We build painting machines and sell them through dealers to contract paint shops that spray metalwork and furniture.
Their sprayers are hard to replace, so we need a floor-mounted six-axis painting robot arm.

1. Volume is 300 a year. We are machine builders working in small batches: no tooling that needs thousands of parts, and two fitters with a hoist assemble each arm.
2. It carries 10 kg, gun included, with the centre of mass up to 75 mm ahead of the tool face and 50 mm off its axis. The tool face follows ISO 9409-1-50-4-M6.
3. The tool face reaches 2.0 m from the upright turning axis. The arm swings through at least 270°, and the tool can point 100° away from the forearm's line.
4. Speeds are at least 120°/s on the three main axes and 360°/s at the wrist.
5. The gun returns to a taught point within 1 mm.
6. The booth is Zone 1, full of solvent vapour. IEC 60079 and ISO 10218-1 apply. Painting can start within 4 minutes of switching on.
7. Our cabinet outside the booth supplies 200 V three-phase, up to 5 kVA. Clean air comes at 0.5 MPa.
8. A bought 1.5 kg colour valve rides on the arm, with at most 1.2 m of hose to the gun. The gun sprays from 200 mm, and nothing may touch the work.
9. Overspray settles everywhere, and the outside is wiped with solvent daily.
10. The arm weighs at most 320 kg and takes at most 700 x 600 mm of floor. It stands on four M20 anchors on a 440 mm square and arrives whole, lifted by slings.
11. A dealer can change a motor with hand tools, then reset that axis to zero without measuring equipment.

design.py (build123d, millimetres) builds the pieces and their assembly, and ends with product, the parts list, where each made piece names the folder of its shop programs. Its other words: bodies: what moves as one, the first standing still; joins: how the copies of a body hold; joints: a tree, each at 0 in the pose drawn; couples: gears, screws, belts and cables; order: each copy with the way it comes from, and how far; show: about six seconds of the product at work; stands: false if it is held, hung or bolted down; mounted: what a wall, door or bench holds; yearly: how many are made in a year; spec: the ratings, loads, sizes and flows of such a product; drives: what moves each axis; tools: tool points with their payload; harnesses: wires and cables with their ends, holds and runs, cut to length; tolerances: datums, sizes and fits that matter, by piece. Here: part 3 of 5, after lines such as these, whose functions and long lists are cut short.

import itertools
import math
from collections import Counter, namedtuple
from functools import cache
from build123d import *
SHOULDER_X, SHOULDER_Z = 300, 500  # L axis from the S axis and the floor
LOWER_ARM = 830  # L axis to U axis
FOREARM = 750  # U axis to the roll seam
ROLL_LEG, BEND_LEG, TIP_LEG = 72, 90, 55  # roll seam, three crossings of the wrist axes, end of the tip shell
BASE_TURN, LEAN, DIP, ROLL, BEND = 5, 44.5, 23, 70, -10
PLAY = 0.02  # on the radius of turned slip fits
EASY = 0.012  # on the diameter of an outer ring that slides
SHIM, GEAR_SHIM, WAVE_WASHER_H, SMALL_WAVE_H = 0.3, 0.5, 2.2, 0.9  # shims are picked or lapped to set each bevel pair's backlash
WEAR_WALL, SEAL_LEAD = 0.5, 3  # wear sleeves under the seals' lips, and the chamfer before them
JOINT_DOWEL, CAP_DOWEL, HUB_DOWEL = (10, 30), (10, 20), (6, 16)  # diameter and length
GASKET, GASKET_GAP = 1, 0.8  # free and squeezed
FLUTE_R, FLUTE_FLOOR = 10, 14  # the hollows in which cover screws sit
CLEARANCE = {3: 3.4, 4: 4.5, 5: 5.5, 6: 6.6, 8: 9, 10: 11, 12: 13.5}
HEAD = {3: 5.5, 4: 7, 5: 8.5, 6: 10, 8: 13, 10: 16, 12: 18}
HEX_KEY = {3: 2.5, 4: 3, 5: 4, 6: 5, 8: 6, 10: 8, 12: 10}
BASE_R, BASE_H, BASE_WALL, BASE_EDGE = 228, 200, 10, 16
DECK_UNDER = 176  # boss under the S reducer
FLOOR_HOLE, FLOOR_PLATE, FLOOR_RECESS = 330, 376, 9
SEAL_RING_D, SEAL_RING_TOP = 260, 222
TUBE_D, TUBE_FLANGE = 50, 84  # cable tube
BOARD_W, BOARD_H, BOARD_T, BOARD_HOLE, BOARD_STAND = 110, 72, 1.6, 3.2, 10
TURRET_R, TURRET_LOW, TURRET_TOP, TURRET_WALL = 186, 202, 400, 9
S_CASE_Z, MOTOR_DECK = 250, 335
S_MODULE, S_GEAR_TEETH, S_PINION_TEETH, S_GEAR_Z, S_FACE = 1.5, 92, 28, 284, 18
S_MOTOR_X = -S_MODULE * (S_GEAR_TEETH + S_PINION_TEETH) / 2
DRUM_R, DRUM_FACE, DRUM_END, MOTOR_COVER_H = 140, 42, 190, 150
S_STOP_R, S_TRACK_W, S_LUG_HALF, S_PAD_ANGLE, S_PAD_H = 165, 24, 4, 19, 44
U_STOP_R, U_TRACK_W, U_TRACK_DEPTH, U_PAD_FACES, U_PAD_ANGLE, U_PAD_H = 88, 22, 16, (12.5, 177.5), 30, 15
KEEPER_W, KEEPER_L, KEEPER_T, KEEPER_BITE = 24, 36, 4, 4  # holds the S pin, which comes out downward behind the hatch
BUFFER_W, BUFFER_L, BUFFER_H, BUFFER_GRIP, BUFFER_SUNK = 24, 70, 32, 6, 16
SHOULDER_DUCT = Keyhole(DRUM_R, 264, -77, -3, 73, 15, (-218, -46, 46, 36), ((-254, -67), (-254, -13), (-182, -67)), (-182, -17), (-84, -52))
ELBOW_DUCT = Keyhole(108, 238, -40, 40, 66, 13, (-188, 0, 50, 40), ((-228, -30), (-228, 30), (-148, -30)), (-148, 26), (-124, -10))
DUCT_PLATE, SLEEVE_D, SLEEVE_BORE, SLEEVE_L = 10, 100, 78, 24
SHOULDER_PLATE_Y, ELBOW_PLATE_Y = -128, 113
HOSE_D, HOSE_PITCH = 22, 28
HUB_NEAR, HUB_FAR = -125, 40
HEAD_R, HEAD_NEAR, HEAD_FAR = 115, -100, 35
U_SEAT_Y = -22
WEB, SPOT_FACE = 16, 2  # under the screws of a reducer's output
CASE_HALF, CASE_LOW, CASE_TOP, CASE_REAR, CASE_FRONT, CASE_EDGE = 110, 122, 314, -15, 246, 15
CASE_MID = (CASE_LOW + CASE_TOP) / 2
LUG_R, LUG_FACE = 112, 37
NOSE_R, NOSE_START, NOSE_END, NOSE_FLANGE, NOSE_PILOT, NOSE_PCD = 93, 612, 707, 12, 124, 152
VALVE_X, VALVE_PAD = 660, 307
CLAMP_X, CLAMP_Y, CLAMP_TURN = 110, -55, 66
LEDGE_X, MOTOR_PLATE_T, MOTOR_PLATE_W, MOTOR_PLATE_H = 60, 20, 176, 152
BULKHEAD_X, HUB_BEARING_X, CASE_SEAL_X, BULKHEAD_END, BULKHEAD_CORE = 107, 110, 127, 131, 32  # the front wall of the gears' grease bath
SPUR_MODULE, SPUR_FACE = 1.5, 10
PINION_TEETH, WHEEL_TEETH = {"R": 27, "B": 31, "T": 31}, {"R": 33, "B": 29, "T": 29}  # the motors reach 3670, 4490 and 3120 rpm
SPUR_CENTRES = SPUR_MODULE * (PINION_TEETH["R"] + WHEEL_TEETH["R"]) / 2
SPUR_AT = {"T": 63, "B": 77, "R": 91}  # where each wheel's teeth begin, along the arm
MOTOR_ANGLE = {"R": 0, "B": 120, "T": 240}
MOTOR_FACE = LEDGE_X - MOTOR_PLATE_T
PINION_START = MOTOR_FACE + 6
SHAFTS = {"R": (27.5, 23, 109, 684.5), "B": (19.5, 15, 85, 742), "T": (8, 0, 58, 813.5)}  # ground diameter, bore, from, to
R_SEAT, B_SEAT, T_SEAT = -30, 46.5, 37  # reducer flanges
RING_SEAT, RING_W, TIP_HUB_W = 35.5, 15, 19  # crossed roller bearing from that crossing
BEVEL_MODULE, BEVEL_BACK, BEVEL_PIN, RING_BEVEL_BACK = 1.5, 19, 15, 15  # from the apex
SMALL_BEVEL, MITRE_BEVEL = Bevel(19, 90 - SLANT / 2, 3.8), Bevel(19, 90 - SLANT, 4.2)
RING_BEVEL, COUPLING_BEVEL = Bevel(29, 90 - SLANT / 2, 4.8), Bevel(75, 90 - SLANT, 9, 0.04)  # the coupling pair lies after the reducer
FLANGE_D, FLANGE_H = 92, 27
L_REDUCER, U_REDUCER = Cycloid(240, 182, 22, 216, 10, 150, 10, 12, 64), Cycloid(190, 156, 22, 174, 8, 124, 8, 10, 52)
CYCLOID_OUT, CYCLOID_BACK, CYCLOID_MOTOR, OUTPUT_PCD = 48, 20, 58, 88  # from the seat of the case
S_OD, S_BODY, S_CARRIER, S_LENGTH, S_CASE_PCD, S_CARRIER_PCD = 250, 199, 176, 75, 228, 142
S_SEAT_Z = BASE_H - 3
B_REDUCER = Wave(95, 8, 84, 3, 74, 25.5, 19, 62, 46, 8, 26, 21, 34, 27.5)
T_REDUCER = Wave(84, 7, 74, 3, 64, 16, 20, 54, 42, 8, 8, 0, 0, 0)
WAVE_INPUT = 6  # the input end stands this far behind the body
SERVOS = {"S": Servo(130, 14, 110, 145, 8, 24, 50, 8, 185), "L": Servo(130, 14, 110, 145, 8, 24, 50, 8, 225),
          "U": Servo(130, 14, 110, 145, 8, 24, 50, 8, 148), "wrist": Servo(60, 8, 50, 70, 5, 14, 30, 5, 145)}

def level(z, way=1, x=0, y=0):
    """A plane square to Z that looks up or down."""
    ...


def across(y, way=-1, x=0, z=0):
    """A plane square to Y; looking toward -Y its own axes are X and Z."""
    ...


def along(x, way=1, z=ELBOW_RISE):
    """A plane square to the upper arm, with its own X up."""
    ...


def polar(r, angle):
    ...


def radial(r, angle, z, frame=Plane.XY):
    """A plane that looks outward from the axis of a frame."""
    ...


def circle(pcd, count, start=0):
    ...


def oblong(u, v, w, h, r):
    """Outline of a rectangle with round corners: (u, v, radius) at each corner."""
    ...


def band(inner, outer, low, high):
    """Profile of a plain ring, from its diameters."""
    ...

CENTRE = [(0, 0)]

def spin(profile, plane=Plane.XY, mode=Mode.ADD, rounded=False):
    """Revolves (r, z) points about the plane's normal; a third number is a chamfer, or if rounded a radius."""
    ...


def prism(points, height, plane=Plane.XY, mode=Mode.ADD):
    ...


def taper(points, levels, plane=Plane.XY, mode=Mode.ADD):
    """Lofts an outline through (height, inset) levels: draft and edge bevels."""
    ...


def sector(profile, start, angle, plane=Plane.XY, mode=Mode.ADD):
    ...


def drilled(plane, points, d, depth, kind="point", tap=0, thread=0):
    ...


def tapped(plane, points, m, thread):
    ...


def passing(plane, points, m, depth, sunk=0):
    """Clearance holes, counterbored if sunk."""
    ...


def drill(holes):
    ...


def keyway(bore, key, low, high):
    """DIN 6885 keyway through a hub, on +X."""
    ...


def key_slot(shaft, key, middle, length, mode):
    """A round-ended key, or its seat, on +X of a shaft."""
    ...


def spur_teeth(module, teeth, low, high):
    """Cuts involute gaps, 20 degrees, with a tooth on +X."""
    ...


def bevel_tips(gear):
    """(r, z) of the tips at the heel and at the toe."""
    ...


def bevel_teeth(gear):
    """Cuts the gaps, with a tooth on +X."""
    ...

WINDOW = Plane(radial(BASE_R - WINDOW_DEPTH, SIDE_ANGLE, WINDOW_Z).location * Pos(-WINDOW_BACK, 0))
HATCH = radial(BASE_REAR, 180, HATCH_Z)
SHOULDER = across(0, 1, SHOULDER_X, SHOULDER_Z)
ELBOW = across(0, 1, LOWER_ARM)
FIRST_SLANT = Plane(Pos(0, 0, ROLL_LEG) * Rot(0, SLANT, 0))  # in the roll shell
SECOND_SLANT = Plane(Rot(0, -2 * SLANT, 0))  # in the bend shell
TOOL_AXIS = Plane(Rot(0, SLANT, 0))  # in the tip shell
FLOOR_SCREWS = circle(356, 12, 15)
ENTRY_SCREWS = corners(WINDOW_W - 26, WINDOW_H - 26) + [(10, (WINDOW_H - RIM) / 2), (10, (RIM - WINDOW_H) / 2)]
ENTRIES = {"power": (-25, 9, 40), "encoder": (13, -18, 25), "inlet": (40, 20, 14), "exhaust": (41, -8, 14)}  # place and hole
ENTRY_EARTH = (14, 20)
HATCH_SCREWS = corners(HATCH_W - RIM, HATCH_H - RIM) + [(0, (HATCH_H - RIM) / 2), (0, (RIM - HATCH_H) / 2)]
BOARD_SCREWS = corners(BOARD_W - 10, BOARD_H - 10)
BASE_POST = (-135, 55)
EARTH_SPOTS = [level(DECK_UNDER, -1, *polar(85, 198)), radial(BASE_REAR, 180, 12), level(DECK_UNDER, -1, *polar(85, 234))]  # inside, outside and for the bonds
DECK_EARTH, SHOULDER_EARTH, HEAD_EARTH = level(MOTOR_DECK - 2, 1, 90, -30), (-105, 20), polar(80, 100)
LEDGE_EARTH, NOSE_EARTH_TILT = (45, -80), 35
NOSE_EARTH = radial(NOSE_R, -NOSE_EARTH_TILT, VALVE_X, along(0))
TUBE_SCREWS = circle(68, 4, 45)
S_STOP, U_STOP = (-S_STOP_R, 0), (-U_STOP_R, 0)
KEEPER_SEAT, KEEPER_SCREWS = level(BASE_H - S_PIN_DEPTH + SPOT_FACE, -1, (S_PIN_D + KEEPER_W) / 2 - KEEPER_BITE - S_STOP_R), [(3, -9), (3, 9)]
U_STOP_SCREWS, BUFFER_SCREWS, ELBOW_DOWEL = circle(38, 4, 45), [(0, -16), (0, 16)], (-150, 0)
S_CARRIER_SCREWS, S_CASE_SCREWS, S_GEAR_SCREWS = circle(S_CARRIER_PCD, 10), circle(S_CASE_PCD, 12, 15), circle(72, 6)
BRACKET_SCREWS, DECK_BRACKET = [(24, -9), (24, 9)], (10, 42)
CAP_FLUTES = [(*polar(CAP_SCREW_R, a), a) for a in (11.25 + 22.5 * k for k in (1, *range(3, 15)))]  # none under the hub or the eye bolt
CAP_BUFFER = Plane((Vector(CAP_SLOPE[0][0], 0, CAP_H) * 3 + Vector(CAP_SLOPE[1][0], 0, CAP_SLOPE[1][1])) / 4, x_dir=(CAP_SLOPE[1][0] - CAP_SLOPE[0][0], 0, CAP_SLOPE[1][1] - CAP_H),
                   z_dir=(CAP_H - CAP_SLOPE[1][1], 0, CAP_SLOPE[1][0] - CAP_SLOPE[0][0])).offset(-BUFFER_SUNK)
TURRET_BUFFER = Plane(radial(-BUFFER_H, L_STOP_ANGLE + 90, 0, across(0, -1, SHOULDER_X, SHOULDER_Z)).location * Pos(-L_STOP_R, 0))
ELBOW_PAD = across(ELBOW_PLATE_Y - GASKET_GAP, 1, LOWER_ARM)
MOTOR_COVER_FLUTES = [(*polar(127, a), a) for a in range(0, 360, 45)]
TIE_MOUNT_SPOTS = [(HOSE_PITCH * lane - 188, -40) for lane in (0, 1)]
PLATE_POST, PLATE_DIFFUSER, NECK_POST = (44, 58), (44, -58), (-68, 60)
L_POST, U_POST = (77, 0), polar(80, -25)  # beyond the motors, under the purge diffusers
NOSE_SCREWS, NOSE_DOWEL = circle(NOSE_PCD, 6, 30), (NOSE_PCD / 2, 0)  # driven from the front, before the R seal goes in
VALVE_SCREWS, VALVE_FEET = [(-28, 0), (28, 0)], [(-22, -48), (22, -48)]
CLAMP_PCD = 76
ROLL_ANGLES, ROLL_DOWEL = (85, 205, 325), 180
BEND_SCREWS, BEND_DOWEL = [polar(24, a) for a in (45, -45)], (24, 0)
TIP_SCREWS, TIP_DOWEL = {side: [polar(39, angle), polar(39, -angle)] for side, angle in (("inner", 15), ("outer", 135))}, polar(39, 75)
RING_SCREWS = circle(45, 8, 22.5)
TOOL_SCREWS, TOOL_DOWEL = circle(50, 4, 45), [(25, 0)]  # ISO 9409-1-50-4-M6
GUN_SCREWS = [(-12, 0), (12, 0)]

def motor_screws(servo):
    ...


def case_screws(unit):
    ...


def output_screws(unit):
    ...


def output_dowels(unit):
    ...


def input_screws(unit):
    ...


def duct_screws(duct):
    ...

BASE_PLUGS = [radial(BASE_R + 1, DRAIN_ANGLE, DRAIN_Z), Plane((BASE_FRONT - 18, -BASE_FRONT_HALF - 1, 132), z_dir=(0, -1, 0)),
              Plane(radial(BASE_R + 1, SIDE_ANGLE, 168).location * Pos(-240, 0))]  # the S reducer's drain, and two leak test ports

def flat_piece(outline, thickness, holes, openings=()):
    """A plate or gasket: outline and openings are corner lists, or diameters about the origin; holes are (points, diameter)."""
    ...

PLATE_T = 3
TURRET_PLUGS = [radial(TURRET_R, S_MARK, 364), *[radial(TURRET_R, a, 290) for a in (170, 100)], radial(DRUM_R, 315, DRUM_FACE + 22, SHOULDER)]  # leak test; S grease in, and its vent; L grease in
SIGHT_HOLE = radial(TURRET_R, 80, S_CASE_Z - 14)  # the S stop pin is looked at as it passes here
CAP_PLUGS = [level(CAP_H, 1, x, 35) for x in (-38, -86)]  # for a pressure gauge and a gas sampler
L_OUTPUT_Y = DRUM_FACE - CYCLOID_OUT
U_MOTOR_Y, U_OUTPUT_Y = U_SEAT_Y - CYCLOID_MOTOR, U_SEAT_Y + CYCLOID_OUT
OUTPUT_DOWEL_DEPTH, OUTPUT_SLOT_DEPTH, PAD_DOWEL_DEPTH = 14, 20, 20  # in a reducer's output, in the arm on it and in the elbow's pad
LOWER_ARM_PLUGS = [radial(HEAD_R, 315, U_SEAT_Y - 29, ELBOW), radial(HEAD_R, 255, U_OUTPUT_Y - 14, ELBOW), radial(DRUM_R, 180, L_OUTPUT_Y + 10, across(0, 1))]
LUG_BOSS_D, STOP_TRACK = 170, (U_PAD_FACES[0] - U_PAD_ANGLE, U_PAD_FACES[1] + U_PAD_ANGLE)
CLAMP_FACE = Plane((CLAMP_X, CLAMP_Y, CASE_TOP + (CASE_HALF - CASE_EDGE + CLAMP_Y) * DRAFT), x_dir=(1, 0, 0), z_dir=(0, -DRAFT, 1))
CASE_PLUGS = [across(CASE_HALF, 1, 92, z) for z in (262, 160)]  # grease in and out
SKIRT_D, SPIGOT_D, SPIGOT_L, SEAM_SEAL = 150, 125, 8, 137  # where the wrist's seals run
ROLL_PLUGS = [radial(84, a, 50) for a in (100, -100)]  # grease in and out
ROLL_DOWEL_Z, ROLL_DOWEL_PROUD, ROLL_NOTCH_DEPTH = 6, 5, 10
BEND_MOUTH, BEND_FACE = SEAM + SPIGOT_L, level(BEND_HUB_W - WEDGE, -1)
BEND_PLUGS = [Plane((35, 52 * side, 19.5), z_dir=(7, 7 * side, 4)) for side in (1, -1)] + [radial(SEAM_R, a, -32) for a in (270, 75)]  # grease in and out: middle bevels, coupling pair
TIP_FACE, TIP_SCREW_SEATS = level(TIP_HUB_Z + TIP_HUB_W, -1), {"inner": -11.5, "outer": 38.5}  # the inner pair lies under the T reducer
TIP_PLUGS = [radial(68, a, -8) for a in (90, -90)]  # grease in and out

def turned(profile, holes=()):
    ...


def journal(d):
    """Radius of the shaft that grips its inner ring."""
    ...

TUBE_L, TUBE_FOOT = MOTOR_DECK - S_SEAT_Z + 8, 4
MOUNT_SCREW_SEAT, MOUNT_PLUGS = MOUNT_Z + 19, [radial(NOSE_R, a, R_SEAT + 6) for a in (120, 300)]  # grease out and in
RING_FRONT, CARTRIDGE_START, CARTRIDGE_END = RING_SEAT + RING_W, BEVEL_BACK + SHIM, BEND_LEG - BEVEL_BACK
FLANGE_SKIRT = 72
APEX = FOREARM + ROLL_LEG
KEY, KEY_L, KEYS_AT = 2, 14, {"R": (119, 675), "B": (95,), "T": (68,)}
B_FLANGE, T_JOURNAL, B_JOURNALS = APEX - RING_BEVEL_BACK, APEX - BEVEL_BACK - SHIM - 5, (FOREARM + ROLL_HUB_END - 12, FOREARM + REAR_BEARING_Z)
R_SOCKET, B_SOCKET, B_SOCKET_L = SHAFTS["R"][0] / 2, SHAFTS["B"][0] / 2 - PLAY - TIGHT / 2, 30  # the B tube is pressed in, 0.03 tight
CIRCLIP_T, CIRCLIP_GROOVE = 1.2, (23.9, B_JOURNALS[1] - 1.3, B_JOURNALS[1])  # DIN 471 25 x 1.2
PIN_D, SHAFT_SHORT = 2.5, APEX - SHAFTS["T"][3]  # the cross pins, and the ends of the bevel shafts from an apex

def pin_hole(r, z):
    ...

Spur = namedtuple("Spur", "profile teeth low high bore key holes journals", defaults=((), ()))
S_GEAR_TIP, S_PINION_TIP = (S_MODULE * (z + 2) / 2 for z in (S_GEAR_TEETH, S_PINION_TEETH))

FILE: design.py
WHEEL_TIP, PINION_TIP = ({axis: SPUR_MODULE * (z + 2) / 2 for axis, z in teeth.items()} for teeth in (WHEEL_TEETH, PINION_TEETH))
PINION_HUB, S_PINION_HUB, S_PINION_L, SET_SCREW_Z, S_SET_SCREW_Z = 14, 18, 44, 8, 34


def wrist_pinion(axis):
    low = SPUR_AT[axis] - PINION_START - 1
    high = low + SPUR_FACE + 2
    profile = [(7, 0, 0.5), (PINION_HUB, 0, 0.5), (PINION_HUB, low, 1), (PINION_TIP[axis], low), (PINION_TIP[axis], high), (7, high, 0.5)]
    return Spur(profile, PINION_TEETH[axis], low, high, 14, 5, tapped(radial(PINION_HUB, 90, SET_SCREW_Z), CENTRE, 5, 9))


def wheel(axis, behind, ahead, bearing):
    """The wheels run in one another between the motor plate and the bulkhead, pressed together by a wave washer; behind and ahead are the profile each side of the teeth."""
    low, high = SPUR_AT[axis], SPUR_AT[axis] + SPUR_FACE
    return Spur([*behind, (WHEEL_TIP[axis], low), (WHEEL_TIP[axis], high), *ahead], WHEEL_TEETH[axis], low, high, SHAFTS[axis][0], KEY, journals=[journal(bearing)])


SPURS = {
    "S centre gear": Spur([(28, 3), (44 + PLAY, 3), (44 + PLAY, 0, 0.5), (S_GEAR_TIP, 0), (S_GEAR_TIP, S_FACE), (58, S_FACE, 0.5), (58, 11, 1), (28, 11, 0.5)], S_GEAR_TEETH, 0, S_FACE, 88, 0,
                          passing(level(11), S_GEAR_SCREWS, 6, 8)),
    "S pinion": Spur([(12, 0, 0.5), (S_PINION_TIP, 0), (S_PINION_TIP, S_FACE + 2), (S_PINION_HUB, S_FACE + 2, 0.6), (S_PINION_HUB, S_PINION_L, 0.5), (12, S_PINION_L, 0.5)],
                     S_PINION_TEETH, 0, S_FACE + 2, 24, 8, tapped(radial(S_PINION_HUB, 90, S_SET_SCREW_Z), CENTRE, 5, 8)),
    "T wheel": wheel("T", [(4, 55, 0.3), (journal(15), 55, 0.5), (journal(15), 60), (8.7, 60), (8.7, 63, 1)],
                     [(8.7, 73, 1), (8.7, 76), (journal(15), 76), (journal(15), 81, 0.5), (4, 81, 0.8)], 15),
    "B wheel": wheel("B", [((24 + EASY) / 2, 76, 0.5), (15, 76), (15, 77)],
                     [(14.2, 87, 1), (14.2, 98), (journal(25), 98), (journal(25), 105, 0.5), (9.75, 105, 0.8), (9.75, 82), (11, 82), (11, 81), ((24 + EASY) / 2, 81)], 25),
    "R wheel": wheel("R", [((37 + EASY) / 2, 90, 0.5), (21, 90), (21, 91)],
                     [(22, 101, 0.6), (22, 108, 0.5), (19, 108), (19, HUB_BEARING_X), (journal(35), HUB_BEARING_X), (journal(35), BULKHEAD_END, 2), (13.75, BULKHEAD_END, 0.8), (13.75, 106),
                      (16.8, 106), (16.8, 105), ((37 + EASY) / 2, 105)], 35),
    **{f"{axis} pinion": wrist_pinion(axis) for axis in "RBT"}}


def spur_gear(name):
    gear = SPURS[name]
    with BuildPart() as piece:
        spin(gear.profile)
        spur_teeth(SPUR_MODULE, gear.teeth, gear.low, gear.high)
        if gear.key:
            keyway(gear.bore, gear.key, min(p[1] for p in gear.profile), max(p[1] for p in gear.profile))
        drill(gear.holes)
    return piece.part


def make_s_centre_gear():
    return spur_gear("S centre gear")


def make_s_pinion():
    return spur_gear("S pinion")


def make_r_wheel():
    return spur_gear("R wheel")


def make_b_wheel():
    return spur_gear("B wheel")


def make_t_wheel():
    return spur_gear("T wheel")


def make_r_pinion():
    return spur_gear("R pinion")


def make_b_pinion():
    return spur_gear("B pinion")


def make_t_pinion():
    return spur_gear("T pinion")


def bevel_blank(gear, back, floor, inside):
    """The rim with its face cone, then the given points from the web round to the back."""
    heel, toe = bevel_tips(gear)
    return [(heel[0], back), heel, toe, (toe[0], floor), *inside]


def pinned_blank(gear, back, floor):
    return bevel_blank(gear, back, floor, [(4, floor, 0.3), (4, -BEVEL_BACK, 0.3), (5.2, -BEVEL_BACK), (5.2, 1 - BEVEL_BACK), (7, 1 - BEVEL_BACK), (7, back)])


RING_WEB, COUPLING_WEB = 2.5, 3.5
BEVELS = {
    "Small bevel gear": (SMALL_BEVEL, pinned_blank(SMALL_BEVEL, -8, -4.8), pin_hole(7, -BEVEL_PIN)),
    "Middle bevel gear": (MITRE_BEVEL, pinned_blank(MITRE_BEVEL, -12.3, -8.4), pin_hole(7, -BEVEL_PIN)),
    "Ring bevel gear": (RING_BEVEL, bevel_blank(RING_BEVEL, -18, RING_WEB - RING_BEVEL_BACK, [(10.5, RING_WEB - RING_BEVEL_BACK), (10.5, -RING_BEVEL_BACK), (17, -RING_BEVEL_BACK), (17, -18, 0.5)]),
                        passing(level(-RING_BEVEL_BACK, -1), input_screws(B_REDUCER), 3, RING_WEB)),
    "Coupling bevel gear": (COUPLING_BEVEL, bevel_blank(COUPLING_BEVEL, -41, COUPLING_WEB - RING_SEAT, [(38, COUPLING_WEB - RING_SEAT), (38, GEAR_SHIM - RING_SEAT), (47.5, GEAR_SHIM - RING_SEAT), (47.5, -41, 0.5)]),
                            passing(level(GEAR_SHIM - RING_SEAT, -1), case_screws(B_REDUCER), 3, COUPLING_WEB))}


def bevel_gear(name):
    gear, profile, holes = BEVELS[name]
    with BuildPart() as piece:
        spin(profile)
        bevel_teeth(gear)
        drill(holes)
    return piece.part


def make_small_bevel_gear():
    return bevel_gear("Small bevel gear")


def make_middle_bevel_gear():
    return bevel_gear("Middle bevel gear")


def make_ring_bevel_gear():
    return bevel_gear("Ring bevel gear")


def make_coupling_bevel_gear():
    return bevel_gear("Coupling bevel gear")


def flange_shim(unit):
    return flat_piece(unit.od - 1, GEAR_SHIM, [(case_screws(unit), CLEARANCE[unit.screw])], [unit.body + 1])


def make_coupling_gear_shim():
    return flange_shim(B_REDUCER)


def make_t_reducer_shim():
    return flange_shim(T_REDUCER)


# ======== Bent brackets: the foot runs along +X on z = 0, the leg stands at x = 0; the inside radius is 1.5 thicknesses
Bracket = namedtuple("Bracket", "t foot width foot_holes leg leg_holes")
BRACKET_T, TIE_BAR_Z, VALVE_LEG, GUN_LEG, GUN_Z = 4, 78, 30, 42, 55
TIE_TONGUE = [(17, -6), (-24, -6), (-24, 6), (-20, 6), (-20, 12), (-64, 12), (-64, 6), (-60, 6), (-60, -20), (-17, -20)]
BRACKETS = {"Tie bracket": Bracket(BRACKET_T, 34, 34, [(*p, 6) for p in BRACKET_SCREWS], [(y, TIE_BAR_Z + z, 1.5) for y, z in TIE_TONGUE], []),
            "Valve bracket": Bracket(BRACKET_T, 48, 84, [(VALVE_LEG, u, 7) for u, _ in VALVE_SCREWS], [(42, 66, 8), (-42, 66, 8)], [(u, -v, 7) for u, v in VALVE_FEET]),
            "Gun bracket": Bracket(BRACKET_T, GUN_LEG + 30, 60, [(GUN_LEG + u, v, 7) for u, v in TOOL_SCREWS], [(18, GUN_Z + 24, 6), (-18, GUN_Z + 24, 6)], [(0, GUN_Z + u, 7) for u, _ in GUN_SCREWS])}


def bracket(name):
    t, foot, width, foot_holes, leg, leg_holes = BRACKETS[name]
    bend = 2.5 * t
    with BuildPart() as piece:
        prism([(bend, -width / 2, 0), (foot, -width / 2, 4), (foot, width / 2, 4), (bend, width / 2, 0)], t)
        sector(band(3 * t, 5 * t, -width / 2, width / 2), 180, 90, across(0, -1, bend, bend))
        prism([(-width / 2, bend, 0), (width / 2, bend, 0), *leg], t, Plane.YZ)
        drill([h for plane, spots in ((level(t), foot_holes), (Plane.YZ.offset(t), leg_holes)) for spot in spots for h in drilled(plane, [spot], spot[2], t, "flat")])
    return piece.part


def make_tie_bracket():
    return bracket("Tie bracket")


def make_valve_bracket():
    return bracket("Valve bracket")


def make_gun_bracket():
    return bracket("Gun bracket")


# ======== Bought parts
def hexagon(flats):
    return circle(flats / math.cos(math.radians(30)), 6)


def make_screw(m, length):
    with BuildPart() as screw:
        spin([(0, -length), (m / 2, -length, 0.12 * m), (m / 2, 0), (HEAD[m] / 2, 0), (HEAD[m] / 2, m, 0.1 * m), (0, m)])
        prism(hexagon(HEX_KEY[m]), -0.55 * m, level(m), Mode.SUBTRACT)
    return screw.part


def make_set_screw(m, length):
    with BuildPart() as screw:
        spin([(0, -length), (m / 2, -length, 0.12 * m), (m / 2, 0), (0, 0)])
        prism(hexagon(m / 2), -0.4 * m, mode=Mode.SUBTRACT)
    return screw.part


def make_ring(bore, outside, width):
    return turned(band(bore, outside, 0, width))


BEARINGS = {"688": (8, 16, 5), "6802": (15, 24, 5), "6805": (25, 37, 7), "6807": (35, 47, 7), "6005": (25, 47, 12), "sleeve": (SLEEVE_D, SLEEVE_D + 16, 8)}  # those of the wheels are sealed


def ball_track(size, gap=0.0):
    bore, outside, width = BEARINGS[size]
    land, groove = ((bore + part * (outside - bore)) / 2 + gap for part in (0.32, 0.22))
    return [(land, 0.3 * bool(gap)), (land, 0.35 * width + gap), (groove, 0.35 * width + gap), (groove, 0.65 * width - gap), (land, 0.65 * width - gap), (land, width - 0.3 * bool(gap))]


def make_inner_ring(size):
    bore, _, width = BEARINGS[size]
    return turned([(bore / 2, 0, 0.3), *ball_track(size), (bore / 2, width, 0.3)])


def make_outer_ring(size):
    bore, outside, width = BEARINGS[size]
    land = (bore + 0.72 * (outside - bore)) / 2
    return turned([(land, 0.3), (land, 0), (outside / 2, 0, 0.3), (outside / 2, width, 0.3), (land, width), (land, width - 0.3), *ball_track(size, 0.05)[::-1]])


# The L and B seals are the seal maker's slim specials
SEALS = {"S seal": (SEAL_RING_D, SEAL_RING_D + 30, 16), "Tube seal": (TUBE_D, TUBE_D + 12, 7), "L seal": (L_REDUCER.od, L_REDUCER.od + 24, 12), "U seal": (LUG_BOSS_D, U_REDUCER.od + 10, 12),
         "Sleeve seal": (SLEEVE_D, SLEEVE_D + 20, 10), "R seal": (SKIRT_D, SKIRT_D + 20, 10), "B seal": (SPIGOT_D, SEAM_SEAL, SPIGOT_L), "T seal": (FLANGE_SKIRT, T_REDUCER.od + 2, 7),
         "Gear case seal": (35, 42, 7)}
WEAR_SLEEVES = {"S": (SEAL_RING_D, SEAL_RING_TOP - BASE_H - SEAL_LEAD), "U": (LUG_BOSS_D, LUG_FACE - U_OUTPUT_Y), "B": (SPIGOT_D, SPIGOT_L - 1), "T": (FLANGE_SKIRT, 7)}
WEAR_SLEEVE_TIGHT = {"S": 0.18, "U": 0.16, "B": 0.14, "T": 0.1}


def make_wear_sleeve(axis):
    d, length = WEAR_SLEEVES[axis]
    bore = d - 2 * WEAR_WALL - WEAR_SLEEVE_TIGHT[axis]
    return turned([(bore / 2, 0), (d / 2, 0), (d / 2, length, 0.3), (bore / 2, length)])


def make_dowel(d, length):
    return turned([(0, 0), (d / 2, 0, 0.1 * d), (d / 2, length, 0.1 * d), (0, length)])


def make_wave_washer(bore, outside, sheet, height):  # about twice as high when free
    rise = (height - sheet) / 2
    rims = [Edge.make_spline([(*polar(d / 2, a), rise + polar(rise, 3 * a)[0]) for a in range(0, 360, 10)], periodic=True) for d in (bore, outside)]
    with BuildPart() as washer:
        extrude(Face.make_surface_from_curves(*rims), sheet, dir=(0, 0, 1))
    return washer.part


def make_o_ring(bore, cord):
    with BuildPart() as ring:
        Torus((bore + cord) / 2, cord / 2)
    return ring.part


def make_circlip():
    r = CIRCLIP_GROOVE[0] / 2
    with BuildPart() as ring:
        with BuildSketch():
            with Locations((0, 0.6)):
                Circle(r + 2.4)
            with Locations((-4.1, -r - 1.6), (4.1, -r - 1.6)):
                RectangleRounded(4, 4.4, 1.5)
                Circle(1, mode=Mode.SUBTRACT)
            Circle(r, mode=Mode.SUBTRACT)
            Rectangle(4.4, 2 * r, align=(Align.CENTER, Align.MAX), mode=Mode.SUBTRACT)
        extrude(amount=CIRCLIP_T)
    return ring.part


def make_seal(name):
    """The air side lies on z = 0 and the lip below it."""
    shaft, outside, w = SEALS[name]
    section = [(1, 0), (0.3, 0), (0.25, 0.3), (0, 0.6), (0.2, 0.85), (0.45, 0.85), (0.45, 0.3), (0.75, 0.3), (0.75, 1), (1, 1)]
    return turned([(shaft / 2 + a * (outside - shaft) / 2, -b * w) for a, b in section])


def sockets(servo):
    """Mouths of the power and the encoder socket, and the way that their plugs come out."""
    if servo.square < 100:
        return (0, -14, -servo.length), (0, 14, -servo.length), (0, 0, -1)
    return (76, 20, -48), (76, 20, -74), (0, 1, 0)


def rotor_profile(servo, play=0.0, gap=0.0):
    """Shaft and magnet drum, or with play and air gap the room for them."""
    r, drum, front, back = servo.shaft / 2 + play, 0.27 * servo.square + gap, gap - servo.flange - 10, 66 - servo.length - gap
    return [(0, 12 - servo.length - play), (r, 12 - servo.length - play), (r, back), (drum, back), (drum, front), (r, front), (r, servo.reach, 0.8), (0, servo.reach)]


def make_motor_case(name):
    """The flange's face lies on z = 0 and the body below it."""
    servo = SERVOS[name]
    half, small = servo.square / 2, servo.square < 100
    with BuildPart() as case:
        prism(oblong(0, 0, 2 * half, 2 * half, 0.13 * half if small else 0.35 * half), -servo.flange)
        spin([(0, 0), (servo.pilot / 2, 0), (servo.pilot / 2, 3 if small else 5, 0.5), (0, 3 if small else 5)])
        prism(circle(1.03 * servo.square, 8, 22.5), servo.flange + 36 - servo.length, level(-servo.flange))  # stator and brake
        spin([(0, -servo.length), (27 if small else 46, -servo.length, 3), (27 if small else 46, 36 - servo.length), (0, 36 - servo.length)])  # encoder
        if not small:
            prism(oblong(72, 0, 28, 40, 3), -54, level(-34))
        spin(rotor_profile(servo, 0.05, 0.6), mode=Mode.SUBTRACT)
        drill(drilled(level(0), motor_screws(servo), CLEARANCE[servo.screw], servo.flange, "flat"))
    return case.part


def make_motor_shaft(name):
    servo = SERVOS[name]
    with BuildPart() as shaft:
        spin(rotor_profile(servo))
        key_slot(servo.shaft, servo.key, 0.55 * servo.reach, 0.6 * servo.reach, Mode.ADD)
    return shaft.part


def threads(plane, points, m, depth):
    return drilled(plane, points, m, depth, "flat")


def make_cycloid_case(unit):
    profile = [(unit.output / 2 + 0.1, -CYCLOID_BACK), (unit.body / 2, -CYCLOID_BACK, 1), (unit.body / 2, 0), (unit.od / 2, 0), (unit.od / 2, unit.flange, 1),
               (unit.body / 2, unit.flange), (unit.body / 2, CYCLOID_OUT - 4, 1), (unit.output / 2 + 0.1, CYCLOID_OUT - 4)]
    return turned(profile, drilled(level(unit.flange), case_screws(unit), CLEARANCE[unit.screw], unit.flange, "flat"))


def cycloid_threads(unit):
    return threads(level(CYCLOID_OUT), output_screws(unit), unit.out_screw, 21)


def make_cycloid_output(unit):
    return turned([(0, 16), (18.1, 16), (18.1, 2 - CYCLOID_BACK), (unit.output / 2, 2 - CYCLOID_BACK), (unit.output / 2, CYCLOID_OUT, 0.8), (0, CYCLOID_OUT)],
                  cycloid_threads(unit) + drilled(level(CYCLOID_OUT), output_dowels(unit), JOINT_DOWEL[0], OUTPUT_DOWEL_DEPTH, "flat"))


INPUT_SET_SCREW = radial(18, 90, -36)
INPUT_THREADS = threads(INPUT_SET_SCREW, CENTRE, 5, 7)


def make_cycloid_input():
    servo = SERVOS["L"]
    with BuildPart() as gear:
        spin([(servo.shaft / 2, 8 - CYCLOID_MOTOR), (18, 8 - CYCLOID_MOTOR), (18, 15.8, 1), (0, 15.8), (0, servo.reach - CYCLOID_MOTOR), (servo.shaft / 2, servo.reach - CYCLOID_MOTOR)])
        keyway(servo.shaft, servo.key, 8 - CYCLOID_MOTOR, servo.reach - CYCLOID_MOTOR)
        drill(INPUT_THREADS)
    return gear.part


S_FLANGE, S_INPUT_TOP = 17, S_GEAR_Z + 3 - S_SEAT_Z
S_CARRIER_THREADS, S_INPUT_THREADS = threads(level(0, -1), S_CARRIER_SCREWS, 12, 22), threads(level(S_INPUT_TOP), S_GEAR_SCREWS, 6, 10)


def make_s_reducer_carrier():
    return turned([(44.1, 0), (S_CARRIER / 2, 0, 0.8), (S_CARRIER / 2, S_LENGTH - 2), (44.1, S_LENGTH - 2), (44.1, 40.1), (54.1, 40.1), (54.1, 19.9), (44.1, 19.9)], S_CARRIER_THREADS)


def make_s_reducer_case():
    seat = S_CASE_Z - S_SEAT_Z
    profile = [(S_CARRIER / 2 + 0.1, 5), (S_BODY / 2, 5, 1), (S_BODY / 2, seat - S_FLANGE), (S_OD / 2, seat - S_FLANGE, 1), (S_OD / 2, seat), (S_BODY / 2, seat),
               (S_BODY / 2, S_LENGTH, 1), (S_CARRIER / 2 + 0.1, S_LENGTH)]
    return turned(profile, drilled(level(seat), S_CASE_SCREWS, CLEARANCE[10], S_FLANGE, "flat"))


def make_s_reducer_input():
    return turned([(28, 20), (54, 20), (54, 40), (44, 40), (44, S_INPUT_TOP, 0.5), (28, S_INPUT_TOP)], S_INPUT_THREADS)


def make_wave_housing(unit):
    profile = [(unit.shaft / 2 + 0.1, -unit.depth), (unit.body / 2, -unit.depth, 0.8), (unit.body / 2, 0), (unit.od / 2, 0), (unit.od / 2, unit.flange, 0.3), (unit.body / 2, unit.flange),
               (unit.body / 2, unit.out - 3, 0.8), (unit.out_d / 2 + 0.1, unit.out - 3), (unit.out_d / 2 + 0.1, 2), (unit.shaft / 2 + 0.1, 2)]
    return turned(profile, drilled(level(unit.flange), case_screws(unit), CLEARANCE[unit.screw], unit.flange, "flat"))


def wave_threads(unit):
    return threads(level(unit.out), output_screws(unit), 4, 7)


def make_wave_output(unit):
    return turned([(unit.shaft / 2 + 0.1, 2.2), (unit.out_d / 2, 2.2), (unit.out_d / 2, unit.out, 0.5), (unit.shaft / 2 + 0.1, unit.out)], wave_threads(unit))


def wave_input_threads(unit):
    return threads(level(-unit.depth - WAVE_INPUT, -1), input_screws(unit), 3, 5.5)


def make_wave_input(unit):
    if not unit.bore:  # a plain shaft for a pinned gear
        return turned(band(0, unit.shaft, SHAFT_SHORT - T_SEAT, unit.out - 2), pin_hole(4, BEVEL_PIN - T_SEAT))
    end, collar = -unit.depth - WAVE_INPUT, -unit.depth - 0.2
    return turned([(unit.bore / 2, end), (unit.in_d / 2, end, 0.3), (unit.in_d / 2, collar), (unit.shaft / 2, collar), (unit.shaft / 2, unit.out - 1), (unit.bore / 2, unit.out - 1)],
                  wave_input_threads(unit))

def make_crossed_roller_inner():
    return turned([(17.5, 0, 0.3), (31, 0), (31, 4), (34.5, 7.5), (31, 11), (31, RING_W), (17.5, RING_W, 0.3)], drilled(level(RING_W), RING_SCREWS, CLEARANCE[4], RING_W, "flat"))


def make_crossed_roller_outer():
    return turned([(31.1, 0), (47.5, 0, 0.3), (47.5, RING_W, 0.3), (31.1, RING_W), (31.1, 11), (34.6, 7.5), (31.1, 4)],
                  drilled(level(RING_W), case_screws(B_REDUCER), CLEARANCE[3], RING_W, "flat"))


def make_key():
    with BuildPart() as key:
        key_slot(0, KEY, 0, KEY_L, Mode.ADD)
    return key.part


def make_buffer():  # its screws' heads lie 20 below the face, and it gives 14
    with BuildPart() as buffer:
        prism(oblong(0, 0, BUFFER_W, BUFFER_L, 3), BUFFER_H)
        drill(passing(level(BUFFER_H), BUFFER_SCREWS, 6, BUFFER_H, BUFFER_H - BUFFER_GRIP))
    return buffer.part


def make_blanking_plug():  # keeps paint out of the sight hole and the cable covers' counterbores
    root, rib = 5, 5.75
    return turned([(0, 0), (0, -8), (root, -8), (rib, -5.5), (root, -5.5), (rib, -3), (root, -3), (rib, -1.5), (rib, -0.8), (root + 0.4, 0)])


STUD_ROOT, STUD_COLLAR, STUD_TOP, WELD_FLANGE, LUG_T, TOOTHED_T = 8, 5, 16, 1, 1, 0.7


def make_earth_stud(root):
    with BuildPart() as stud:
        spin([(0, -root), (3, -root, 0.6), (3, STUD_TOP, 0.6), (0, STUD_TOP)])
        prism(hexagon(11), STUD_COLLAR)
    return stud.part


def make_weld_stud():
    return turned([(0, 0), (3.75, 0), (3.75, WELD_FLANGE), (3, WELD_FLANGE), (3, STUD_TOP, 0.6), (0, STUD_TOP)])


def make_earth_nut():
    with BuildPart() as nut:
        prism(hexagon(10), 5.2)
        Hole(3)
    return nut.part


def make_eye_bolt():
    with BuildPart() as bolt:
        spin([(0, -20.5), (6, -20.5, 1), (6, 0), (15, 0), (15, 4.5), (3.4, 10), (0, 10)])
        with Locations(Location((0, 0, 27.5), (90, 0, 0))):
            Torus(21, 6)
    return bolt.part


POST_L, LONG_POST_L = 55, 120


def post_thread(length):
    return threads(level(length), CENTRE, 6, 10)


def make_tie_post(length):
    with BuildPart() as post:
        spin([(0, -8), (3, -8, 0.6), (3, 0), (5, 0), (5, length, 1), (0, length)])
        prism(hexagon(11), 6)
        drill(post_thread(length))
    return post.part


DIFFUSER_L, PURGE_TUBE = 36, 6


def make_purge_diffuser():
    with BuildPart() as diffuser:
        spin([(0, -8), (3, -8, 0.6), (3, 0), (6, 0), (6, DIFFUSER_L, 1), (PURGE_TUBE / 2, DIFFUSER_L), (PURGE_TUBE / 2, 8), (0, 8)])
        prism(hexagon(13), 6)
    return diffuser.part


def make_board_spacer():
    with BuildPart() as spacer:
        prism(hexagon(5.5), BOARD_STAND)
        Hole(1.5)
    return spacer.part


ENTRY_INSIDE = 22


def make_cable_entry(d):
    """Potted entry with a stub of the supply cable outside and a socket inside; the plate's face is z = 0."""
    with BuildPart() as entry:
        spin([(0, -ENTRY_INSIDE), (d / 2, -ENTRY_INSIDE, 1), (d / 2, 0.5 * d), (0.55 * d, 0.5 * d), (0.55 * d, 0.85 * d, 0.1 * d), (0.3 * d, 0.85 * d), (0.3 * d, d), (0, d)])
        prism(hexagon(1.1 * d + 1), 0.25 * d)
    return entry.part


def make_entry_nut(d):
    with BuildPart() as nut:
        prism(hexagon(1.1 * d + 1), 5)
        Hole(d / 2)
    return nut.part


def make_air_union(bore):
    with BuildPart() as union:
        spin([(0, -ENTRY_INSIDE), (7, -ENTRY_INSIDE, 1), (7, 6), (8, 6), (8, 20, 1), (0, 20)])
        prism(hexagon(17), 6)
        Hole(bore / 2)
    return union.part


INLET_BORE, EXHAUST_BORE, DISTRIBUTOR_L = 8, 10, 20


def make_air_distributor():
    return turned([(3, -16), (INLET_BORE / 2, -16, 0.5), (INLET_BORE / 2, 0), (12, 0, 3), (12, DISTRIBUTOR_L, 1), (0, DISTRIBUTOR_L), (0, 9), (9.5, 9), (9.5, 4), (3, 4)],
                  drilled(level(DISTRIBUTOR_L), circle(11, 3), PURGE_TUBE, DISTRIBUTOR_L - 8, "flat"))


HOSE_Z, CLAMP_FOOT = 24, 6


def make_hose_clamp():
    with BuildPart() as clamp:
        prism(oblong(0, 0, 24, 92, 4), CLAMP_FOOT)
        prism([(-31, 0, 0), (31, 0, 0), (31, HOSE_Z + 17, 16), (-31, HOSE_Z + 17, 16)], 24, Plane.YZ.offset(-12))
        drill(drilled(Plane.YZ.offset(12), [(side * HOSE_PITCH / 2, HOSE_Z) for side in (1, -1)], HOSE_D, 24, "flat") + drilled(level(CLAMP_FOOT), circle(CLAMP_PCD, 2, 90), 6.6, CLAMP_FOOT, "flat"))
    return clamp.part


TIE_MOUNT_H = 6


def make_tie_mount():
    with BuildPart() as mount:
        spin([(0, -7), (2.5, -7, 0.5), (2.5, 0), (9, 0), (9, 2), (0, 2)])
        prism(oblong(0, 0, 8, 12, 0), TIE_MOUNT_H)
        prism(oblong(0, 0, 10, 6, 0), 2, level(2), Mode.SUBTRACT)
    return mount.part


VALVE_PORTS, GUN_PORT, GUN_CAP = [(-64, -32, 10), (-164, -12, -10)], (22, 34, -10), 70
VALVE_ELBOW, ELBOW_STUB = Plane(Pos(16, -67, 0) * Rot(0, 120, 0)), 14
PILOT_PORTS, VALVE_EARTH, GUN_EARTH = [(-28, -10, 30), (14, -32, 72)], Plane((38, -22, 0), z_dir=(1, 0, 0)), Plane((44, 0, 14), z_dir=(1, 0, 0))
VALVE_THREADS = threads(across(0, 1), [(u, 0) for u, _ in VALVE_FEET], 6, 11) + threads(VALVE_EARTH, CENTRE, 6, 9)


def make_paint_valve():
    """Colour valve block with a pressure regulator; its back lies on y = 0."""
    with BuildPart() as valve:
        prism(oblong(0, 0, 76, 44, 3), 44, across(0))
        spin([(0, 22), (14, 22), (14, 30), (30, 32), (30, 46), (18, 56), (7, 58), (7, 72), (0, 72)], level(0, 1, 14, -32))
        for x, r in ((-20, 5), (VALVE_ELBOW.origin.X, 12)):
            spin([(0, 0), (13, 0), (13, 22, 2), (r, 22), (r, 34), (0, 34)], across(-44, -1, x))
        spin(band(0, 20, 0, ELBOW_STUB), VALVE_ELBOW)
        for x, y, z in VALVE_PORTS:
            spin([(0, x + 64), (7, x + 64), (7, 10), (12, 10, 1), (12, 26, 1), (0, 26)], Plane((x + 26, y, z), z_dir=(-1, 0, 0)))  # multiple couplings; that of the paint stands on a pipe
        spin(band(0, 12, -8, 0), Plane(PILOT_PORTS[0]))
        drill(VALVE_THREADS)
    return valve.part


GUN_THREADS = threads(Plane.YZ.rotated((0, 0, 180)), [(0, u) for u, _ in GUN_SCREWS], 6, 11) + threads(GUN_EARTH, CENTRE, 6, 9)


def make_spray_gun():
    """Automatic air spray gun along Z; its foot lies on x = 0."""
    with BuildPart() as gun:
        prism(oblong(22, 0, 44, 40, 5), 52, level(-26))
        spin([(0, -40), (8, -40, 1), (8, -34), (18, -34, 2), (18, GUN_CAP), (0, GUN_CAP)], level(0, 1, 22))
        spin([(0, 0), (20, 0), (20, 16, 2), (13, 16), (11, 23), (2, 25), (0, 25)], level(GUN_CAP, 1, 22))
        for side in (1, -1):
            taper(oblong(22, side * 13, 10, 8, 0), [(16, 0), (32, 2)], level(GUN_CAP))  # horns of the air cap
        spin(band(0, 20, 0, 14), across(20, 1, 22, -10))
        drill(GUN_THREADS)
    return gun.part


# ======== Where everything stands
def on(frame, plane, turn=0):
    return frame * plane.location * Rot(0, 0, turn)


def up(z):
    return Pos(0, 0, z)


def point(frame, *local):
    return [round(v, 3) for v in (frame * Pos(*local or (0, 0, 0))).position]


def way(frame, *local):
    return [round(v, 6) for v in (frame * Pos(*local or (0, 0, 1))).position - frame.position]


FLIP = Rot(180, 0, 0)
TURRET, BASE = Location(), Rot(0, 0, BASE_TURN)
LOWER = Pos(SHOULDER_X, 0, SHOULDER_Z) * Rot(0, -90 - LEAN, 0)
UPPER = LOWER * Pos(LOWER_ARM, 0, 0) * Rot(0, 90 + LEAN + DIP, 0)
FORE = on(UPPER, along(0))
ROLLED = FORE * up(FOREARM) * Rot(0, 0, ROLL)
FIRST = on(ROLLED, FIRST_SLANT)
BENT = FIRST * up(BEND_LEG) * Rot(0, 0, BEND)
SECOND = on(BENT, SECOND_SLANT)
TIP = SECOND * up(BEND_LEG) * Rot(0, 0, -BEND)
TOOL = on(TIP, TOOL_AXIS)
FLANGE = TOOL * up(T_SEAT + T_REDUCER.out)

FLOOR, ENTRY, REAR_HATCH = on(BASE, level(FLOOR_RECESS, -1)), on(BASE, WINDOW), on(BASE, HATCH)
PLATE_FACE = up(GASKET_GAP + PLATE_T)
BOARD = REAR_HATCH * up(GASKET_GAP - BOARD_STAND) * Rot(0, 180, 0)
ENTRY_AT = {name: ENTRY * PLATE_FACE * Pos(u, v) for name, (u, v, _) in ENTRIES.items()}
DISTRIBUTOR = ENTRY_AT["inlet"] * FLIP * up(ENTRY_INSIDE)
CAP, S_PIN = up(TURRET_TOP), BASE * Pos(*S_STOP, BASE_H)
S_UNIT, L_UNIT, U_UNIT = up(S_SEAT_Z), on(TURRET, across(DRUM_FACE, -1, SHOULDER_X, SHOULDER_Z)), on(LOWER, ELBOW.offset(U_SEAT_Y))
R_UNIT, B_UNIT, T_UNIT = FORE * up(FOREARM + R_SEAT), FIRST * up(B_SEAT), TOOL * up(T_SEAT)
MOTOR_PLATE = on(UPPER, along(LEDGE_X, -1, CASE_MID))
MOTOR_AT = {"S": on(TURRET, level(MOTOR_DECK, -1, S_MOTOR_X), -90), "L": L_UNIT * up(-CYCLOID_MOTOR) * Rot(0, 0, 180), "U": U_UNIT * up(-CYCLOID_MOTOR) * Rot(0, 0, 90),
            **{axis: FORE * Pos(*polar(SPUR_CENTRES, angle), MOTOR_FACE) for axis, angle in MOTOR_ANGLE.items()}}
WHEEL_TURN = {"R": 0, "B": ROLL, "T": ROLL + BEND - 8 * 360 / SMALL_BEVEL.teeth}  # the teeth of B and T stand in line, so that the B pinion slides through both
SHAFT_AT = {axis: FORE * Rot(0, 0, turn) for axis, turn in WHEEL_TURN.items()}
ROTOR_AT = {**MOTOR_AT, "S": on(TURRET, level(MOTOR_DECK, -1, S_MOTOR_X), 180 / S_PINION_TEETH),  # each pinion stands with a gap on its wheel's tooth
            **{axis: MOTOR_AT[axis] * Rot(0, 0, angle + (angle - WHEEL_TURN[axis]) * WHEEL_TEETH[axis] / PINION_TEETH[axis]) for axis, angle in MOTOR_ANGLE.items()}}
PINION_AT = {"S": ROTOR_AT["S"] * up(MOTOR_DECK - S_GEAR_Z + 1) * FLIP, **{axis: ROTOR_AT[axis] * up(PINION_START - MOTOR_FACE) for axis in "RBT"}}
SET_SCREWS = ([on(PINION_AT[axis], radial(13, 90, SET_SCREW_Z)) for axis in "RBT"] + [on(PINION_AT["S"], radial(S_PINION_HUB, 90, S_SET_SCREW_Z))]
              + [on(FORE, radial(R_SOCKET + 6 - PLAY / 2, 90, KEYS_AT["R"][1]))]
              + [on(MOTOR_AT[axis] * up(CYCLOID_MOTOR), INPUT_SET_SCREW) for axis in "LU"])
SHOULDER_PLATE, ELBOW_PLATE = on(TURRET, across(SHOULDER_PLATE_Y, -1, SHOULDER_X, SHOULDER_Z)), on(LOWER, across(ELBOW_PLATE_Y, 1, LOWER_ARM))
DUCT_COVER = up(DUCT_PLATE + GASKET_GAP)
BLANKING_PLUGS = [plate * DUCT_COVER * Pos(*spot, duct.height) for plate, duct in ((SHOULDER_PLATE, SHOULDER_DUCT), (ELBOW_PLATE, ELBOW_DUCT)) for spot in [*duct_screws(duct), *duct.bolts]]
BLANKING_PLUGS += [on(TURRET, SIGHT_HOLE)]
L_OUTPUT, U_OUTPUT = on(LOWER, across(DRUM_FACE)), on(UPPER, across(U_SEAT_Y, 1))
L_OUTPUT_SEAT, U_OUTPUT_SEAT, HARD_WASHER_T, SEALING_WASHER_T = on(LOWER, across(L_OUTPUT_Y - WEB)), on(UPPER, across(U_OUTPUT_Y + WEB, 1)), 2, 1
JOINT_DOWELS = [output * Pos(*spot, CYCLOID_OUT - OUTPUT_DOWEL_DEPTH) for output, unit in ((L_OUTPUT, L_REDUCER), (U_OUTPUT, U_REDUCER)) for spot in output_dowels(unit)]
JOINT_DOWELS += [on(LOWER, ELBOW_PAD) * Pos(*ELBOW_DOWEL, -PAD_DOWEL_DEPTH)]
HUB_DOWELS = [on(ROLLED, radial(SKIRT_D / 2 + ROLL_DOWEL_PROUD - HUB_DOWEL[1], ROLL_DOWEL, ROLL_DOWEL_Z)),
              *[frame * Pos(*spot, face.origin.Z - HUB_DOWEL[1] / 2) for frame, spot, face in ((BENT, BEND_DOWEL, BEND_FACE), (TIP, TIP_DOWEL, TIP_FACE), (FORE, NOSE_DOWEL, level(NOSE_END)))]]
LONG_POSTS = [BASE * Pos(*BASE_POST, DECK_UNDER) * FLIP, MOTOR_PLATE * Pos(*PLATE_POST, MOTOR_PLATE_T), on(TURRET, SHOULDER.offset(DRUM_FACE + CYCLOID_MOTOR)) * Pos(*L_POST),
              MOTOR_PLATE * Pos(*PLATE_DIFFUSER, MOTOR_PLATE_T)]
POSTS = [SHOULDER_PLATE * Pos(*SHOULDER_DUCT.post, DUCT_PLATE), ELBOW_PLATE * Pos(*ELBOW_DUCT.post, DUCT_PLATE), on(LOWER, across(U_MOTOR_Y, -1, LOWER_ARM)) * Pos(*U_POST),
         LONG_POSTS[3] * up(LONG_POST_L), MOTOR_PLATE * Pos(*NECK_POST, MOTOR_PLATE_T)]
DIFFUSERS = {"wrist": POSTS[3] * up(POST_L), "L": LONG_POSTS[2] * up(LONG_POST_L), "U": POSTS[2] * up(POST_L)}
SLEEVE_MOUTHS = [on(LOWER, across(HUB_NEAR)), on(UPPER, across(CASE_HALF, 1))]
MOTOR_COVER, DOME, REAR_COVER = on(TURRET, SHOULDER.offset(DRUM_END)), on(LOWER, across(HEAD_NEAR, -1, LOWER_ARM)), on(UPPER, along(CASE_REAR, -1, CASE_MID))
BUFFERS = [on(TURRET, TURRET_BUFFER), on(CAP, CAP_BUFFER)]
S_PADS = [up(TURRET_LOW + 3) * Rot(0, 0, side * (S_LUG_HALF + S_PAD_ANGLE / 2)) for side in (1, -1)]
U_TRACK, U_PIN = on(UPPER, across(CASE_HALF - U_TRACK_DEPTH, 1)), ELBOW_PLATE * Pos(*U_STOP, DUCT_PLATE)
U_PADS = [U_TRACK * Rot(0, 0, U_PAD_FACES[0]) * up(U_PAD_H) * FLIP, U_TRACK * Rot(0, 0, U_PAD_FACES[1])]
MATE = Rot(0, 0, 180) * FLIP  # the second gear of a bevel pair: odd numbers of teeth put a gap on the first one's tooth
BEVEL_SHAFTS = [BENT * up(-BEND_LEG), SECOND]
T_INPUT = TOOL * Rot(0, 0, BEND)
SMALL_BEVELS = [SHAFT_AT["T"] * up(APEX), BEVEL_SHAFTS[0] * MATE, SECOND * up(BEND_LEG), T_INPUT * MATE]
MIDDLE_BEVELS = [BENT, SECOND * MATE]
RING_BEVELS = [SHAFT_AT["B"] * up(APEX), FIRST * MATE]
COUPLING_BEVELS = [FIRST * up(BEND_LEG), TIP * up(-BEND_LEG) * MATE]
GEAR_SHIMS = [gear * up(-RING_SEAT) for gear in COUPLING_BEVELS]
KEYS = [SHAFT_AT[axis] * Pos(SHAFTS[axis][0] / 2, 0, z) for axis, places in KEYS_AT.items() for z in places]
BEARINGS_AT = {"688": [shaft * up(z) for shaft in BEVEL_SHAFTS for z in (CARTRIDGE_START, CARTRIDGE_END - 5)] + [FORE * up(T_JOURNAL)], "sleeve": [mouth * up(-19) for mouth in SLEEVE_MOUTHS],
               **{size: [FORE * up(z) for z in places] for size, places in (("6802", (55, 76)), ("6805", (98,)), ("6807", (HUB_BEARING_X,)), ("6005", B_JOURNALS))}}
HOSE_CLAMP = on(UPPER, CLAMP_FACE, CLAMP_TURN)
TIE_MOUNTS = [SHOULDER_PLATE * DUCT_COVER * Pos(*spot, SHOULDER_DUCT.height) for spot in TIE_MOUNT_SPOTS]
VALVE_BRACKET = UPPER * Pos(VALVE_X, VALVE_LEG, VALVE_PAD) * Rot(0, 0, -90)
VALVE = UPPER * Pos(VALVE_X, VALVE_LEG - BRACKET_T, VALVE_PAD - VALVE_FEET[0][1])
GUN_BRACKET = FLANGE * Pos(-GUN_LEG, 0, FLANGE_H)
GUN = GUN_BRACKET * Pos(BRACKET_T, 0, GUN_Z)
# One bond runs from stud to stud, past every bearing, gasket and coat of paint: entry plate, base, turret, shoulder plate, lower arm, upper arm, valve and gun
Stud = namedtuple("Stud", "body place lugs piece collar", defaults=("Earth stud", STUD_COLLAR))
STUDS = {"supply": Stud("base", on(BASE, EARTH_SPOTS[0].offset(-1)), 1), "booth": Stud("base", on(BASE, EARTH_SPOTS[1].offset(-1)), 1),
         "valve": Stud("upper arm", on(VALVE, VALVE_EARTH), 2), "gun": Stud("flange", on(GUN, GUN_EARTH), 1), "base": Stud("base", on(BASE, EARTH_SPOTS[2].offset(-1)), 2),
         "turret": Stud("turret", on(TURRET, DECK_EARTH.offset(-1)), 2), "shoulder": Stud("turret", SHOULDER_PLATE * Pos(*SHOULDER_EARTH, DUCT_PLATE), 2),
         "head": Stud("lower arm", on(LOWER, across(U_MOTOR_Y, -1, LOWER_ARM)) * Pos(*HEAD_EARTH), 2), "nose": Stud("upper arm", on(UPPER, NOSE_EARTH.offset(-1)), 1),
         "ledge": Stud("upper arm", MOTOR_PLATE * Pos(*LEDGE_EARTH, MOTOR_PLATE_T), 1, "Long earth stud"),  # through the motor plate into the casting
         "entry": Stud("base", ENTRY * Pos(*ENTRY_EARTH, GASKET_GAP) * FLIP, 1, "Weld stud", WELD_FLANGE)}
TOOTHED_WASHERS = [stud.place * up(stud.collar + LUG_T) for stud in STUDS.values()]  # on the first lug
EARTH_NUTS = [stud.place * up(stud.collar + stud.lugs * LUG_T + TOOTHED_T) for stud in STUDS.values()]
PORT_PLUGS = [(body, on(frame, port.offset(-1))) for body, frame, ports in (
    ("base", BASE, BASE_PLUGS), ("turret", TURRET, TURRET_PLUGS), ("lower arm", LOWER, LOWER_ARM_PLUGS), ("turret", CAP, CAP_PLUGS), ("upper arm", UPPER, CASE_PLUGS),
    ("upper arm", FORE * up(FOREARM), MOUNT_PLUGS), ("roll shell", ROLLED, ROLL_PLUGS), ("bend shell", BENT, BEND_PLUGS), ("tip shell", TIP, TIP_PLUGS)) for port in ports]

# Each set of cap screws: thread, length, body, the frame of the face under their heads, and their pattern on it
FIXINGS = {
    "floor": (5, 12, "base", FLOOR * PLATE_FACE, FLOOR_SCREWS),
    "entry": (5, 12, "base", ENTRY * PLATE_FACE, ENTRY_SCREWS),
    "hatch": (5, 12, "base", REAR_HATCH * PLATE_FACE, HATCH_SCREWS),
    "spacers": (3, 8, "base", REAR_HATCH * PLATE_FACE * up(SEALING_WASHER_T), BOARD_SCREWS),
    "board": (3, 6, "base", BOARD * up(BOARD_T), BOARD_SCREWS),
    "tube": (4, 10, "base", BASE * up(S_SEAT_Z - 9 + TUBE_FOOT), TUBE_SCREWS),
    "S stop keeper": (6, 12, "base", on(BASE, KEEPER_SEAT.offset(KEEPER_T)), KEEPER_SCREWS),
    "S carrier": (12, 40, "base", on(BASE, level(DECK_UNDER + 1, -1)), S_CARRIER_SCREWS),
    "S case": (10, 35, "turret", on(TURRET, level(S_CASE_Z - S_FLANGE, -1)), S_CASE_SCREWS),
    "S gear": (6, 16, "S input", up(S_GEAR_Z + 11), S_GEAR_SCREWS),
    "S motor": (8, 25, "turret", MOTOR_AT["S"] * FLIP * up(SERVOS["S"].flange), motor_screws(SERVOS["S"])),
    "tie bracket": (5, 12, "turret", Pos(*DECK_BRACKET, MOTOR_DECK + BRACKET_T), BRACKET_SCREWS),
    "cap": (6, 25, "turret", CAP * up(FLUTE_FLOOR), CAP_FLUTES),
    "L front stop": (6, 16, "turret", BUFFERS[0] * up(BUFFER_GRIP), BUFFER_SCREWS),
    "L back stop": (6, 16, "turret", BUFFERS[1] * up(BUFFER_GRIP), BUFFER_SCREWS),
    "L case": (10, 40, "turret", L_UNIT * up(L_REDUCER.flange), case_screws(L_REDUCER)),
    "L motor": (8, 25, "turret", MOTOR_AT["L"] * FLIP * up(SERVOS["L"].flange), motor_screws(SERVOS["L"])),
    "motor cover": (6, 25, "turret", MOTOR_COVER * up(GASKET_GAP + FLUTE_FLOOR), MOTOR_COVER_FLUTES),
